Hi, we keep hearing the same thing from window fitters and small workshops: a lot of silicone, gasket sealant and glue gets thrown away in the tube, and stiff paste wears out their thumbs. I want pliers that squeeze collapsible tubes with one hand, for tubes up to 63.5 mm wide when flat. Plan on 50,000 a year. It's a cheap counter item, so it has to leave the factory for under €4.

A full tube's tail is bulky, so the mouth should open at least 20 mm at the front. By the end of the squeeze the tube must be flat, with no gap over 0.5 mm. A steady 100 N at mid grip should put at least 300 N on the tube, and 150 N mustn't bend anything for good. The handles should open by themselves and span no more than 70 mm when open, because small hands use these too. People will also pull the handles apart, and the tool mustn't come to pieces when they do. It lives in damp vans, gets wiped with solvent, and should last 10,000 squeezes. Our red, please. Keep it under 450 g and inside our 170 × 105 × 100 mm box, whatever position it's left in.

The maker is a sheet-metal pressing shop. The thickest steel strip they can run is 3 mm. Final assembly is at a bench with hand tools, and they have no riveting equipment.

The designer's answer:

**What the hand gives and the tube needs**

The palm centres about 89 mm behind the hinge. The return spring will take some of the 100 N, so I allow 15 N for it. To put 300 N on the tube, the tube's force may then act no more than 85 × 89 / 300 = 25 mm from the hinge. The overload case is 150 N at the same place. A third case is a user pulling the handles apart.

**A pistol grip, to fit the box**

Straight pliers would put the jaws in line with the handles. A 127.5 mm handle and a 73.5 mm jaw make 201 mm, too long for the 170 mm box. I turn the jaws square to the grip, so the tube points away from the hand as in a sealant gun. Handles much longer than this would only stick out behind the palm.

**One jaw has to rock**

Two fixed jaws that meet flat can open only by the handles' stroke. A 20 mm gap 53 mm from the hinge needs about 22°, which spreads these handles to 76 mm. The limit is 70 mm.

So one jaw is a flat plate fixed to the rear handle, and the other is a tray that turns on a rod. A thumb tips the tray until its rounded heel touches the flat plate. The mouth is then 32.5° wide and 23 mm open at the nose, while the handles need only 15° of stroke.

The rod sits 15.5 mm ahead of the heel and 39 mm behind the nose. The heel pinches the tail first and stops paste running back. Further closing brings the nose down and drives the paste forward.

With the plates shut, the rod is 20.7 mm along the flat plate from the hinge. That gives 100 × 89 / 20.7 = 430 N before the spring's share, and just over 360 N after it. A rod nearer the hinge would press harder but close the plates less at each squeeze. Here 23 mm of hand travel closes them 5 mm at the rod.

**A hinge without a pin**

A hinge pin would add a second turned part and two more clips, and the price argues against that. The squeeze already pushes the flat plate onto whatever carries it. So two hooks on the plate's rear edge wrap round the rear edge of the yoke, the bracket that holds the rod. That edge is coined into two journals of 1.5 mm radius.

At 100 N the hinge carries about 440 N on two bearings of 12.7 × 3 mm, or 6 MPa. That is light for greased steel, even once the powder wears through. The hook radius is 1.7 mm, which leaves 0.06 mm after powder on both faces.

An open hook can lift off, so the rear handle has two guards. Ribs on its walls meet the yoke as an opening stop. Keeper edges follow the end of the yoke's bridge within about half a millimetre through the stroke. The hooks can pass over the edge only with the handles shut, and the tray then bars the way.

**Getting the rear handle through the yoke**

The yoke's base lies between the flat plate and the grip, so the rear handle has to pass through it. A 25 mm notch, open at the front, lets the 22 mm handle through. It leaves a bridge 23.5 mm wide to tie the two ears together.

The bridge is the most heavily loaded section. Each ear pulls with about 220 N, 25 mm outboard of the journal that pushes back. That bends the bridge to 220 × 25 / 35 mm³ = 160 MPa, or 240 MPa at the 150 N overload. The yoke therefore uses the full 3 mm the shop can run, in S355, with 4 mm radii in the notch corners.

**Handles and plates from thin strip**

Both handles are 1.5 mm channels. Together they weigh about 110 g, so 3 mm strip would double that and take the tool past 450 g. The front channel is 28 mm wide with a rounded back for the fingers. Near the hinge the rear one nests inside it with 1.5 mm a side.

Walls 20 and 14 mm deep would be stiffer, but along the grip they would pass each other by 5 mm or more and nip skin in that gap. So from 50 mm behind the hinge the front walls are only 11.5 mm deep and the rear ones 8.5 mm. With the handles shut, 6 to 8 mm stays open between their edges, and I take a fold of skin as 5 mm. At 150 N the rear handle sees 150 × 43 / 48 mm³ = 134 MPa where its walls become shallow. The front one sees 150 × 48 / 64 mm³, about 110 MPa, where its cheeks meet the web. Both are well under the 355 MPa yield.

Both plates are 2 mm. The tray's sides and rounded lips stiffen it and keep cut edges off the tube. All five pressings are S355, because four of them are welded and one grade keeps buying simple.

**Pressing, welding and paint**

At 50,000 a year each sheet part earns a progressive die. Four need a second operation. The front handle's eye and two other holes are pierced in its rounded web after forming. The yoke's journals are coined and its rod holes pierced in line. The tray's lips are wiped up and its rod holes pierced. The flat plate's hooks are wrapped round a mandrel.

The dies ask for one thickness per part, rounded outline corners and relief slots where bends meet. The flat plate is blanked with its burr away from the tube.

Parts are tumbled, because hands touch the edges. The two halves are MIG welded in fixtures and only then powder coated, since welding would burn the paint. Powder adds 0.07 mm a face, so the 4.4 mm rod holes end up about 0.25 mm loose on the 4 mm rod.

**Spring, rod and clips**

The extension spring has 1.5 mm wire, is 12 mm outside and pulls 22 to 51 N. It hooks between an eye in the front handle and a post bent from the rear one. Its pull also seats the hinge hooks. At mid grip it gives 22 × 21 / 89 = 5 N with the handles open and 51 × 27 / 89 = 15 N with them shut.

The rod is turned from free-cutting bar and nickel plated. Two bought DIN 471 circlips hold it, so nothing is riveted.

**Order of assembly**

1. Weld the yoke to the front handle, and the flat plate to the rear handle.
2. Coat both halves and the tray.
3. Grease the journals. With the rear half held 16° closed, pass its handle through the notch and seat the hooks.
4. Open the handles, hang the spring on its post and pull the other end to the eye.
5. Place the tray, slide the rod through and fit both circlips.

**Check against the brief**

- Tube width 63.5 mm: met. The heel and nose are the narrowest places that press, at 64 mm, so the tube must go in straight.
- Mouth 20 mm: met, 23 mm.
- Flat to 0.5 mm: to be tested under load. The plates meet with 6° of handle travel to spare.
- 300 N on the tube: met, at least 360 N.
- 150 N without bending: to be tested. I estimate 330 MPa at the notch corner against a 355 MPa yield, which is a thin margin.
- Opens by itself: met, 5 to 15 N at mid grip.
- Span 70 mm: met, 61 mm at the handle ends.
- Pulled apart: to be tested. The hooks are trapped, but the strength of the rear handle against its stop needs a sample.
- Damp, solvent and 10,000 squeezes: to be tested, the spring's hooks above all.
- Red: not shown yet. The buyer has to give the colour number or a sample for the powder to match.
- 450 g: met, about 380 g.
- Box 170 × 105 × 100 mm: met. The tool takes 150 × 93 × 90 mm with the tray tipped fully out.
- 3 mm strip: met, the yoke is the thickest part.
- Bench assembly with hand tools: met.
- €4: not costed. Strip, dies, welding, powder, bought parts and bench time must be added up before release. The pinless hinge, the single sheet grade and having only one turned part all serve it.

I accept two weak spots. The force gain is only about four, so cold, stiff paste still takes a strong hand. The grip closes to about 28 mm, which is narrow for large hands. 
A hazard stays open: within 50 mm of the hinge the handles still nest, so a finger that strays ahead of the grip can be nipped there. The front handle needs a finger guard at the head of the grip, which isn't in the model yet.

design.py (build123d, millimetres) builds the pieces and their assembly, and ends with product, the parts list, where each made piece names the folder of its shop programs. Its other words: bodies: what moves as one, the first standing still; joins: how the copies of a body hold; joints: a tree, each at 0 in the pose drawn; holds_by: the pair that keeps a setting, or hand, or load; flexible: thin and springy; stops: copies that meet at the end of a range; followers: pushed along until they touch; springs: their two ends; order: each copy with the way it comes from, and how far; show: about six seconds of the product at work; stands: false if it is held, hung or bolted down; pushed: stays until it is moved on; yearly: how many are made in a year; spec: the ratings, loads, sizes and flows of such a product; turn: leaves its place by turning.

FILE: design.py
"""Tube squeezer pliers: a flat plate on the rear handle closes against a plate that rocks in a yoke on the front handle.
The halves turn on a pinless hinge: two hooks of the flat plate sit on the yoke's rounded rear edge, where spring and load press them."""

import math

from build123d import *


# Angles about Y, handles apart. Yoke and plates are drawn with X toward the nozzle and Z toward the rod.
YOKE_ANGLE, PLATE_ANGLE, TRAY_ANGLE = 135, 106, 87
REAR_ANGLE = PLATE_ANGLE - 90  # the rear handle stands square on the flat plate
COATS = 0.14  # powder on two faces that meet

# Yoke; origin on the hinge, which lies in the middle plane of its base
YOKE_T, YOKE_W, YOKE_R, YOKE_REAR, YOKE_FRONT = 3, 83, 3, 4, 36.5
ROD_X, ROD_Z = 8.5, 21
PIVOT_R, PIVOT_FROM, PIVOT_TO = YOKE_T / 2, 8, 21.5  # two lengths of the rear edge are coined half round, and greased
TOOTH_X, TOOTH_R = -4, 1.2  # a tooth between the hooks locates them sideways
NOTCH_END, NOTCH_R = 22, 4  # a notch passes the rear handle; the bridge behind it ties the ears
TOE_AT = 31  # from here the notch is wider and takes the cheeks' toes

# Flat plate; origin on the hinge
PLATE_T, PLATE_W, PLATE_FRONT, PLATE_CORNER = 2, 72, 73.5, 4
PLATE_REAR, TAPER_FROM, TAPER_TO = 3, 22, 30  # the rear narrows, so the rocking plate's side flanges dip past it
HOOK_R, HOOK_ANGLE, HOOK_LEG = PIVOT_R + 0.2, 120, 5  # two tabs bent round the pivot edge, a running fit when coated
HOOK_INNER, HOOK_OUTER = PIVOT_FROM + 0.4, PIVOT_TO - 0.4
PLATE_FACE = HOOK_R + PLATE_T
TENON_AT, TENON_L, TENON_H, TENON_PLAY = 39, 6, PLATE_T - 0.2, 0.1  # two slots locate the rear handle for welding

# Handles; origins on the hinge
HANDLE_T, FRONT_R, REAR_R = 1.5, 9.5, 6.5
FRONT_ROUND, REAR_ROUND = FRONT_R + HANDLE_T, REAR_R + HANDLE_T
FRONT_W, FRONT_WEB, FRONT_TAIL, FRONT_MOUTH = 28, -40, -127.5, -36.5
WEB_HOLES = [(-109, 5), (-53, 7)]  # place, diameter
EYE_X, EYE_D = -40, 2.8  # a third hole takes the spring's front hook
CHEEK_TOP = 10  # where the cheeks end on the back of the yoke
REAR_W, REAR_WEB, REAR_TAIL = 22, -14, -124.5
GUSSET_FOOT = -47.5
FRONT_EDGE, REAR_EDGE = -28.5, -22.5  # the walls end here along the grip, so a fold of skin has room between them when shut
SCOOP_X, SCOOP_Z = -26.5, -22.5  # the web ends here, and the walls dip under the bridge
KEEPER = NOTCH_END + 1.4  # their edges follow the bridge at this radius, so the hooks can't lift off
RIB_TOP, STOP_FROM = -9, 16  # ahead of it they rise as ribs, whose backs meet the bridge as the opening stop
POST_X, POST_Z, POST_W, POST_NECK, POST_HEAD = -6, -29, 6, 3, 5  # a post with a neck takes the spring's rear hook
POST_R, POST_ROOT = 1.5, 1
RELIEF_W = POST_W + 2 * HANDLE_T  # frees the post from the far wall

# Rocking plate; origin on the rod
TRAY_T, TRAY_HEEL, TRAY_NOSE = 2, -15.5, 39
TRAY_W = YOKE_W - 2 * YOKE_T - 1.8  # runs free when coated, even as the ears lean in under load
TRAY_FACE = -5.5
SIDE_R, SIDE_REAR, SIDE_FRONT = 1.6, -13, 34.5
LIP_R, LIP_W, LIP_TOP, LIP_CORNER = 4.5, 64, 3, 1.8
SIDE_ROOT = TRAY_W / 2 - TRAY_T - SIDE_R
FLOOR_REAR, FLOOR_FRONT = TRAY_HEEL + TRAY_T + LIP_R, TRAY_NOSE - TRAY_T - LIP_R
SLOT_W = SIDE_ROOT - LIP_W / 2

# Rod, with grooves for circlips DIN 471 4 x 0.4
ROD_D, ROD_L, ROD_HOLE, ROD_CHAMFER = 4, 90, 4.4, 0.3
GROOVE_D, GROOVE_W, GROOVE_AT = 3.8, 0.5, YOKE_W / 2 + 0.8
CLIP_T, CLIP_LUG, CLIP_BACK, CLIP_HOLE, CLIP_LUG_W, CLIP_GAP = 0.4, 2.2, 0.9, 1, 1.7, 0.8

# Extension spring with half hooks, wound just open so that it has no initial tension; it pulls 22 to 51 N
SPRING_WIRE, SPRING_D, SPRING_COILS, SPRING_FREE, SPRING_HOOK = 1.5, 12, 9.5, 29, 4.5


def turned(x, z, angle):
    """Where the point (x, z) of a piece lies when the piece is turned about Y."""
    c, s = math.cos(math.radians(angle)), math.sin(math.radians(angle))
    return x * c + z * s, z * c - x * s


def way(x, z, angle):
    """A move along the axes of a turned piece."""
    dx, dz = turned(x, z, angle)
    return [dx, 0, dz]


def on_yoke(x, z):
    """A point of the yoke, as the front handle has it."""
    return turned(x, z, YOKE_ANGLE)


def on_bridge(x, closed=0):
    """A point on the coated face of the bridge, as the rear handle has it when it is closed by that angle."""
    return turned(x, YOKE_T / 2 + COATS, YOKE_ANGLE - REAR_ANGLE + closed)


# Travel: the handles close until the plates lie flat on each other, and could go 6 degrees further before they meet
ROD_SHUT = math.asin((PLATE_FACE - TRAY_FACE) / math.hypot(ROD_X, ROD_Z))
STROKE = math.degrees(math.atan2(ROD_Z, ROD_X) - ROD_SHUT) - (YOKE_ANGLE - PLATE_ANGLE)
FITTING = STROKE + 1  # the halves are hooked together this far closed, before the rocking plate is in
TRAY_SHUT = PLATE_ANGLE - STROKE - TRAY_ANGLE
TRAY_ON_HEEL, TRAY_ON_NOSE = -13.5, 27.5  # with the rocking plate on its heel the mouth is 32.5 degrees wide

# Outlines: corners as (x, z or y, radius)
FRONT_WALL = [
    (FRONT_MOUTH, FRONT_WEB + FRONT_ROUND, 0),
    (*on_yoke(YOKE_FRONT, -4.5), 4),
    (*on_yoke(YOKE_FRONT, YOKE_T / 2), 1),  # toe
    (*on_yoke(TOE_AT + 0.8, YOKE_T / 2), 1),
    (*on_yoke(TOE_AT + 0.8, -YOKE_T / 2), 0.5),  # from here the cheek stands on the back of the yoke
    (*on_yoke(CHEEK_TOP, -YOKE_T / 2), 1),
    (*on_yoke(CHEEK_TOP, -4.5), 2),
    (-38, -11.4, 12),
    (-50, FRONT_EDGE, 6),  # from here back the walls are shallow
    (FRONT_TAIL, FRONT_EDGE, 5),
]
TENON = [(HOOK_R + x, -TENON_AT + side * TENON_L / 2, r) for x, side, r in ((0, -1, 0.2), (TENON_H, -1, 0.5), (TENON_H, 1, 0.5), (0, 1, 0.2))]
REAR_WALL = [
    (REAR_TAIL, REAR_EDGE, 4),
    (-44.5, REAR_EDGE, 10),  # from here on the gusset, mostly
    (-19, GUSSET_FOOT, 10),
    (HOOK_R, GUSSET_FOOT, 1),
    *TENON,
]
RIB = [
    (HOOK_R, RIB_TOP, 0.5),
    (-2.5, RIB_TOP, 1.5),
    (*on_bridge(STOP_FROM), 5),
    (*on_bridge(KEEPER + 1), 1),
    (*on_bridge(KEEPER, STROKE / 2), 3),
    (*on_bridge(KEEPER, STROKE), 1.5),  # the keeper ends where the handles are shut
    (SCOOP_X + 4, SCOOP_Z, 2),
    (SCOOP_X, SCOOP_Z, 2),
]
NECK_AT = REAR_W / 2 - HANDLE_T - POST_R
POST_TIP = [(NECK_AT + x, width / 2, 1) for x, width in ((-5, POST_W), (-1, POST_NECK), (1, POST_NECK), (2, POST_HEAD), (4, POST_HEAD))]
EAR_ROOT = YOKE_T / 2 + YOKE_R
EAR = [(YOKE_FRONT, EAR_ROOT, 0), (0, 41.5, 9.5), (0, 14.5, 12), (YOKE_REAR, EAR_ROOT, 0)]
TOOTH = [(x, PIVOT_FROM - TOOTH_R, TOOTH_R) for x in (-PIVOT_R, TOOTH_X)]
YOKE_BACK = [(YOKE_REAR, PIVOT_TO + 7, 3), (-PIVOT_R, PIVOT_TO + 2, 3), *TOOTH]
NOTCH, TOE_SEAT = FRONT_W / 2 - HANDLE_T, FRONT_W / 2 + 0.2
YOKE_NOTCH = [(NOTCH_END, NOTCH, NOTCH_R), (TOE_AT, NOTCH, 0.8), (TOE_AT, TOE_SEAT, 0.8), (YOKE_FRONT, TOE_SEAT, 1.5)]
PLATE_EDGE = [(PLATE_FRONT, PLATE_W / 2, PLATE_CORNER), (TAPER_FROM, PLATE_W / 2, 10), (PLATE_REAR, TAPER_TO, PLATE_CORNER), (PLATE_REAR, HOOK_OUTER, 2)]
PLATE_GAP = [(PLATE_REAR, HOOK_INNER, 2)]
MORTISE = [(TENON_AT + x * (TENON_L / 2 + TENON_PLAY), REAR_W / 2 + TENON_PLAY - y * PLATE_T, 0.2) for x, y in ((-1, 0), (1, 0), (1, 1), (-1, 1))]
SIDE_FLANGE = [(SIDE_FRONT, 3, 4), (0, 6.5, 12), (SIDE_REAR, 2.5, 3)]

# The spring pulls from the eye to the post, below the hinge
EYE = Vector(EYE_X, FRONT_WEB + HANDLE_T / 2)
POST = Vector(turned(POST_X + POST_ROOT + POST_R + HANDLE_T / 2, POST_Z, REAR_ANGLE))
PULL = (POST - EYE).normalized()
SPRING_FROM = EYE + PULL * (EYE_D - SPRING_WIRE - 0.6) / 2
SPRING_FITTED = round((POST - SPRING_FROM).length + (POST_NECK + SPRING_WIRE) / 2, 1)
SPRING_TO = SPRING_FROM + PULL * SPRING_FITTED


def both_sides(half):
    """An outline that is symmetric about X, from its half."""
    return half + [(x, -y, r) for x, y, r in reversed(half)]


def outline(corners):
    """A face from corners, each rounded by its own radius."""
    with BuildSketch(mode=Mode.PRIVATE) as sketch:
        Polygon(*[corner[:2] for corner in corners], align=None)
        for x, y, radius in corners:
            if radius:
                fillet(sketch.vertices().sort_by_distance((x, y, 0))[0], radius)
    return sketch.sketch


def channel(left, right, web, top, t, radius):
    """The section of a U bent from sheet t, with that inside radius; web and top are heights."""
    inner = web + math.copysign(t, top - web)
    return outline([(left, top, 0), (left, web, radius + t), (right, web, radius + t), (right, top, 0),
                    (right - t, top, 0), (right - t, inner, radius), (left + t, inner, radius), (left + t, top, 0)])


def spring_post():
    """A tongue that runs out along X from the origin and bends up square."""
    axis = Axis((POST_ROOT, 0, HANDLE_T + POST_R), (0, -1, 0))
    with BuildPart(mode=Mode.PRIVATE) as post:
        Box(POST_ROOT, POST_W, HANDLE_T, align=(Align.MIN, Align.CENTER, Align.MIN))
        revolve(post.faces().sort_by(Axis.X)[-1], axis, 90)
        with BuildSketch(Plane(Location(axis.position, (0, -90, 0))).offset(-HANDLE_T - POST_R)):
            add(outline(both_sides([(0, POST_W / 2, 0), *POST_TIP])))
        extrude(amount=HANDLE_T)
    return post.part


def make_front_handle():
    with BuildPart() as handle:
        with BuildSketch(Plane.YZ):
            add(channel(-FRONT_W / 2, FRONT_W / 2, FRONT_WEB, 0, HANDLE_T, FRONT_R))
        extrude(amount=FRONT_TAIL)
        with BuildSketch(Plane.XZ):
            add(outline([(FRONT_TAIL, FRONT_WEB - 1, 0), (FRONT_MOUTH, FRONT_WEB - 1, 0), *FRONT_WALL]))
        extrude(amount=FRONT_W, both=True, mode=Mode.INTERSECT)
        for x, d in (*WEB_HOLES, (EYE_X, EYE_D)):
            with Locations((x, 0, FRONT_WEB)):
                Hole(d / 2)
    return handle.part


def make_rear_handle():
    with BuildPart() as handle:
        with BuildSketch(Plane.YZ.offset(SCOOP_X)):
            add(channel(-REAR_W / 2, REAR_W / 2, REAR_WEB, GUSSET_FOOT, HANDLE_T, REAR_R))
        extrude(amount=REAR_TAIL - SCOOP_X)
        # Ahead of the web the two walls run on flat
        with BuildSketch(Plane.YZ.offset(SCOOP_X)):
            with Locations([(side * (REAR_W - HANDLE_T) / 2, 0) for side in (-1, 1)]):
                Rectangle(HANDLE_T, -GUSSET_FOOT, align=(Align.CENTER, Align.MAX))
        extrude(amount=PLATE_FACE - SCOOP_X)
        with BuildSketch(Plane.XZ):
            add(outline([(SCOOP_X, 0, 0), (REAR_TAIL, 0, 0), *REAR_WALL, *RIB]))
        extrude(amount=REAR_W, both=True, mode=Mode.INTERSECT)
        with Locations(Location((POST_X, REAR_W / 2, POST_Z), (90, 0, 0))):
            Box(REAR_W, RELIEF_W, HANDLE_T, align=(Align.MIN, Align.CENTER, Align.MIN), mode=Mode.SUBTRACT)
            add(spring_post())
    return handle.part


def make_yoke():
    underside, flat = -YOKE_T / 2, YOKE_W / 2 - YOKE_T - YOKE_R
    with BuildPart() as yoke:
        with BuildSketch(Plane.YZ):
            add(channel(-YOKE_W / 2, YOKE_W / 2, underside, 2 * ROD_Z, YOKE_T, YOKE_R))
        extrude(amount=YOKE_FRONT, both=True)
        with BuildSketch(Plane.XZ):
            add(outline([(YOKE_REAR, underside, 0), (YOKE_FRONT, underside, 0), *EAR]))
            with Locations((ROD_X, ROD_Z)):
                Circle(ROD_HOLE / 2, mode=Mode.SUBTRACT)
        extrude(amount=YOKE_W, both=True, mode=Mode.INTERSECT)
        # The rear edge with its tooth, and the notch that leaves a bridge behind it
        with BuildSketch():
            add(outline(both_sides([(NOTCH_END, flat, 0), (YOKE_REAR, flat, 0), *YOKE_BACK])))
        extrude(amount=YOKE_T / 2, both=True)
        with BuildSketch():
            add(outline(both_sides([*YOKE_NOTCH, (YOKE_FRONT, flat, 0), (YOKE_FRONT + 1, flat, 0)])))
        extrude(amount=YOKE_T, both=True, mode=Mode.SUBTRACT)
        # The two round journals
        with BuildSketch(Plane.XZ.offset(PIVOT_FROM), Plane.XZ.offset(-PIVOT_TO)):
            Rectangle(YOKE_T, 2 * YOKE_T, align=(Align.MAX, Align.CENTER))
            Circle(PIVOT_R, mode=Mode.SUBTRACT)
        extrude(amount=PIVOT_TO - PIVOT_FROM, mode=Mode.SUBTRACT)
    return yoke.part


def make_flat_plate():
    with BuildPart() as plate:
        with BuildSketch(Plane.XY.offset(HOOK_R)):
            add(outline(both_sides([*PLATE_EDGE, (0, HOOK_OUTER, 0), (0, HOOK_INNER, 0), *PLATE_GAP])))
            add([outline(MORTISE), mirror(outline(MORTISE), Plane.XZ, Mode.PRIVATE)], mode=Mode.SUBTRACT)
        extrude(amount=PLATE_T)
        revolve(plate.faces().group_by(Axis.X)[0], Axis((0, 0, 0), (0, -1, 0)), HOOK_ANGLE)
        leg = Vector(way(-1, 0, -HOOK_ANGLE))
        extrude([face for face in plate.faces().filter_by(GeomType.PLANE) if face.normal_at().dot(leg) > 0.99], HOOK_LEG)
    return plate.part


def make_rocking_plate():
    with BuildPart() as tray:
        with BuildSketch(Plane.YZ):
            add(channel(-TRAY_W / 2, TRAY_W / 2, TRAY_FACE, 10, TRAY_T, SIDE_R))
        extrude(amount=TRAY_NOSE, both=True)
        with BuildSketch(Plane.XZ):
            add(outline([(SIDE_REAR, TRAY_FACE, 0), (SIDE_FRONT, TRAY_FACE, 0), *SIDE_FLANGE]))
            Circle(ROD_HOLE / 2, mode=Mode.SUBTRACT)
        extrude(amount=TRAY_W, both=True, mode=Mode.INTERSECT)
        # Heel and nose lips, with a relief slot at each corner
        with BuildSketch():
            Rectangle(2 * TRAY_NOSE, LIP_W)
            with Locations([(x, side * (LIP_W + SLOT_W) / 2) for x in (FLOOR_REAR - SLOT_W, FLOOR_FRONT + SLOT_W) for side in (-1, 1)]):
                SlotCenterToCenter(2 * SLOT_W, SLOT_W)
        extrude(amount=TRAY_FACE, mode=Mode.SUBTRACT)
        with BuildSketch(Plane.XZ):
            add(channel(TRAY_HEEL, TRAY_NOSE, TRAY_FACE, LIP_TOP, TRAY_T, LIP_R))
        extrude(amount=LIP_W / 2, both=True)
        fillet(tray.edges().filter_by(Axis.X).filter_by_position(Axis.Z, LIP_TOP - 0.01, LIP_TOP + 0.01), LIP_CORNER)
    return tray.part


def make_rod():
    with BuildPart() as rod:
        Cylinder(ROD_D / 2, ROD_L)
        chamfer(rod.edges().filter_by(GeomType.CIRCLE), ROD_CHAMFER)
        with BuildSketch(*[Plane.XY.offset(side * (GROOVE_AT + GROOVE_W / 2)) for side in (-1, 1)]):
            Circle(ROD_D)
            Circle(GROOVE_D / 2, mode=Mode.SUBTRACT)
        extrude(amount=GROOVE_W / 2, both=True, mode=Mode.SUBTRACT)
    return rod.part


def make_circlip():
    inner, across = GROOVE_D / 2, (CLIP_GAP + CLIP_LUG_W) / 2
    down = math.sqrt((inner + CLIP_LUG - CLIP_HOLE) ** 2 - across**2)
    with BuildPart() as clip:
        with BuildSketch() as flat:
            with Locations((0, 0.2 * CLIP_BACK)):
                Circle(inner + 0.8 * CLIP_BACK)
            with Locations((-across, -0.6 * inner), (across, -0.6 * inner)):
                Rectangle(CLIP_LUG_W, inner + CLIP_LUG, align=(Align.CENTER, Align.MAX))
            Circle(inner + CLIP_LUG, mode=Mode.INTERSECT)
            Circle(inner, mode=Mode.SUBTRACT)
            Rectangle(CLIP_GAP, inner + 2 * CLIP_LUG, align=(Align.CENTER, Align.MAX), mode=Mode.SUBTRACT)
            fillet(flat.vertices(), 0.15 * CLIP_BACK)
            with Locations((-across, -down), (across, -down)):
                Circle(CLIP_HOLE / 2, mode=Mode.SUBTRACT)
        extrude(amount=CLIP_T)
    return clip.part


def make_spring():
    loop = (SPRING_D - SPRING_WIRE) / 2
    with BuildPart() as spring:
        with BuildSketch(Plane.XY.offset(SPRING_FITTED / 2)):
            Circle(SPRING_D / 2)
            Circle(SPRING_D / 2 - SPRING_WIRE, mode=Mode.SUBTRACT)
        extrude(amount=SPRING_FITTED / 2 - SPRING_HOOK - SPRING_WIRE, both=True)
        with Locations((0, 0, loop), (0, 0, SPRING_FITTED - loop)):
            Torus(loop, SPRING_WIRE / 2, rotation=(90, 0, 0))
        Box(2 * SPRING_D, 2 * SPRING_D, SPRING_FITTED, align=(Align.CENTER, Align.CENTER, Align.MIN), mode=Mode.INTERSECT)
    return spring.part


def at(x, z, y=0):
    """A point of the product, from its place beside the hinge; the flat plate's front edge is lowest."""
    return [x, y, z - turned(PLATE_FRONT, PLATE_FACE, PLATE_ANGLE)[1]]


HINGE, ROD = at(0, 0), turned(ROD_X, ROD_Z, YOKE_ANGLE)
LOOP_FRONT, LOOP_REAR = at(SPRING_FROM.X, SPRING_FROM.Y), at(SPRING_TO.X, SPRING_TO.Y)

if __name__ == "__main__":
    circlip = make_circlip()
    assembly = Compound(children=[
        Location(HINGE) * make_front_handle(),  # Front handle-1
        Location(HINGE, (0, YOKE_ANGLE, 0)) * make_yoke(),  # Yoke-1
        Location(HINGE, (0, REAR_ANGLE, 0)) * make_rear_handle(),  # Rear handle-1
        Location(HINGE, (0, PLATE_ANGLE, 0)) * make_flat_plate(),  # Flat plate-1
        Location(at(*ROD), (0, TRAY_ANGLE, 0)) * make_rocking_plate(),  # Rocking plate-1
        Location(at(*ROD), (90, 0, 0)) * make_rod(),  # Rod-1
        *[Location(at(*ROD, side * (GROOVE_AT + GROOVE_W / 2) + CLIP_T / 2), (90, 0, 0)) * circlip for side in (-1, 1)],  # Circlip
        Location(LOOP_FRONT, (0, math.degrees(math.atan2(PULL.X, PULL.Y)), 0)) * make_spring(),  # Spring-1
    ])

RED, SHEET = "#9c1c26 paint", "structural steel S355"  # powder coat on cold-forming S355MC strip
PLATES = ["Flat plate-1", "Rocking plate-1"]
SQUEEZE = [{"move": {"squeeze": STROKE, "rock": TRAY_SHUT}, "seconds": 1.5}, {"move": {"squeeze": 0, "rock": TRAY_ON_HEEL}, "seconds": 0.8}]
product = {
    "name": "Tube squeezer pliers",
    "yearly": 50000,
    "pieces": {
        "Front handle": {"folder": "front_handle", "material": SHEET, "finish": RED},
        "Yoke": {"folder": "yoke", "material": SHEET, "finish": RED},
        "Rear handle": {"folder": "rear_handle", "material": SHEET, "finish": RED},
        "Flat plate": {"folder": "flat_plate", "material": SHEET, "finish": RED},
        "Rocking plate": {"folder": "rocking_plate", "material": SHEET, "finish": RED},
        "Rod": {"folder": "rod", "material": "free-cutting steel 11SMnPb30", "finish": "nickel"},
        "Spring": {"folder": "spring", "material": "spring steel", "finish": "zinc steel"},
        "Circlip": {"bought": "shaft circlip DIN 471 4 x 0.4, groove 3.8 x 0.5", "material": "spring steel", "finish": "zinc steel", "grams": 0.043, "flexible": True},
    },
    "bodies": {"front half": ["Front handle-1", "Yoke-1"], "rear half": ["Rear handle-1", "Flat plate-1"], "rocker": ["Rocking plate-1"]},
    # MIG fillets outside the walls, before coating, in jigs that hold the hinge square to the handles; the beads are not drawn
    "joins": [["Yoke-1", "Front handle-1", "weld"], ["Rear handle-1", "Flat plate-1", "weld"]],
    "joints": [
        {"name": "squeeze", "type": "hinge", "on": "front half", "moves": "rear half", "at": HINGE, "axis": [0, -1, 0], "range": [0, STROKE]},
        # It has no spring: the tube lifts its nose, and the flat plate pushes its heel as the handles close
        {"name": "rock", "type": "hinge", "on": "front half", "moves": "rocker", "at": at(*ROD), "axis": [0, 1, 0],
         "range": [TRAY_ON_HEEL, TRAY_ON_NOSE], "holds_by": "load"},
    ],
    "followers": [{"joint": "rock", "between": ["Rocking plate-1", "Flat plate-1"], "pushed": True}],
    "stops": [
        {"joint": "squeeze", "at": 0, "between": ["Rear handle-1", "Yoke-1"]},
        {"joint": "squeeze", "at": STROKE, "between": PLATES},
        {"joint": "rock", "at": TRAY_ON_HEEL, "between": PLATES},
        {"joint": "rock", "at": TRAY_ON_NOSE, "between": PLATES},
    ],
    "springs": [{"copy": "Spring-1", "from": ["front half", LOOP_FRONT], "to": ["rear half", LOOP_REAR]}],
    "order": [
        {"put": ["Front handle-1"]},
        {"put": ["Yoke-1"], "from": way(0, 1, YOKE_ANGLE), "travel": 20},
        {"group": "rear", "steps": [{"put": ["Flat plate-1"]}, {"put": ["Rear handle-1"], "from": way(0, -1, PLATE_ANGLE), "travel": 20}]},
        # With the handles shut the hooks have room to pass over the pivot edge; the rocking plate then bars that way
        {"put": ["@rear"], "turn": {"at": HINGE, "axis": [0, -1, 0], "angle": FITTING},
         "path": [way(x, z, REAR_ANGLE - FITTING) for x, z in ((5.5, 3.4), (3, 0), (0, -6.8), (135, 0))]},
        {"put": ["Spring-1"], "from": [0, 0, -1], "travel": 60},  # hung slack on the post, then pulled out to the eye from below
        {"put": ["Rocking plate-1"], "from": [1, 0, 0], "travel": 30},
        {"put": ["Rod-1"], "from": [0, -1, 0], "travel": 95},
        {"put": ["Circlip-1"], "from": [0, -1, 0], "travel": 10},
        {"put": ["Circlip-2"], "from": [0, 1, 0], "travel": 10},
    ],

    "show": [{"move": {"rock": TRAY_ON_HEEL}, "seconds": 0.8}, *SQUEEZE, *SQUEEZE, {"move": {"rock": 0}, "seconds": 0.6}],
    "stands": False,
    "spec": {"size": [143.5, 90, 92.5], "grams": 380, "loads": [{"joint": "squeeze", "newtons": 100}]},
}
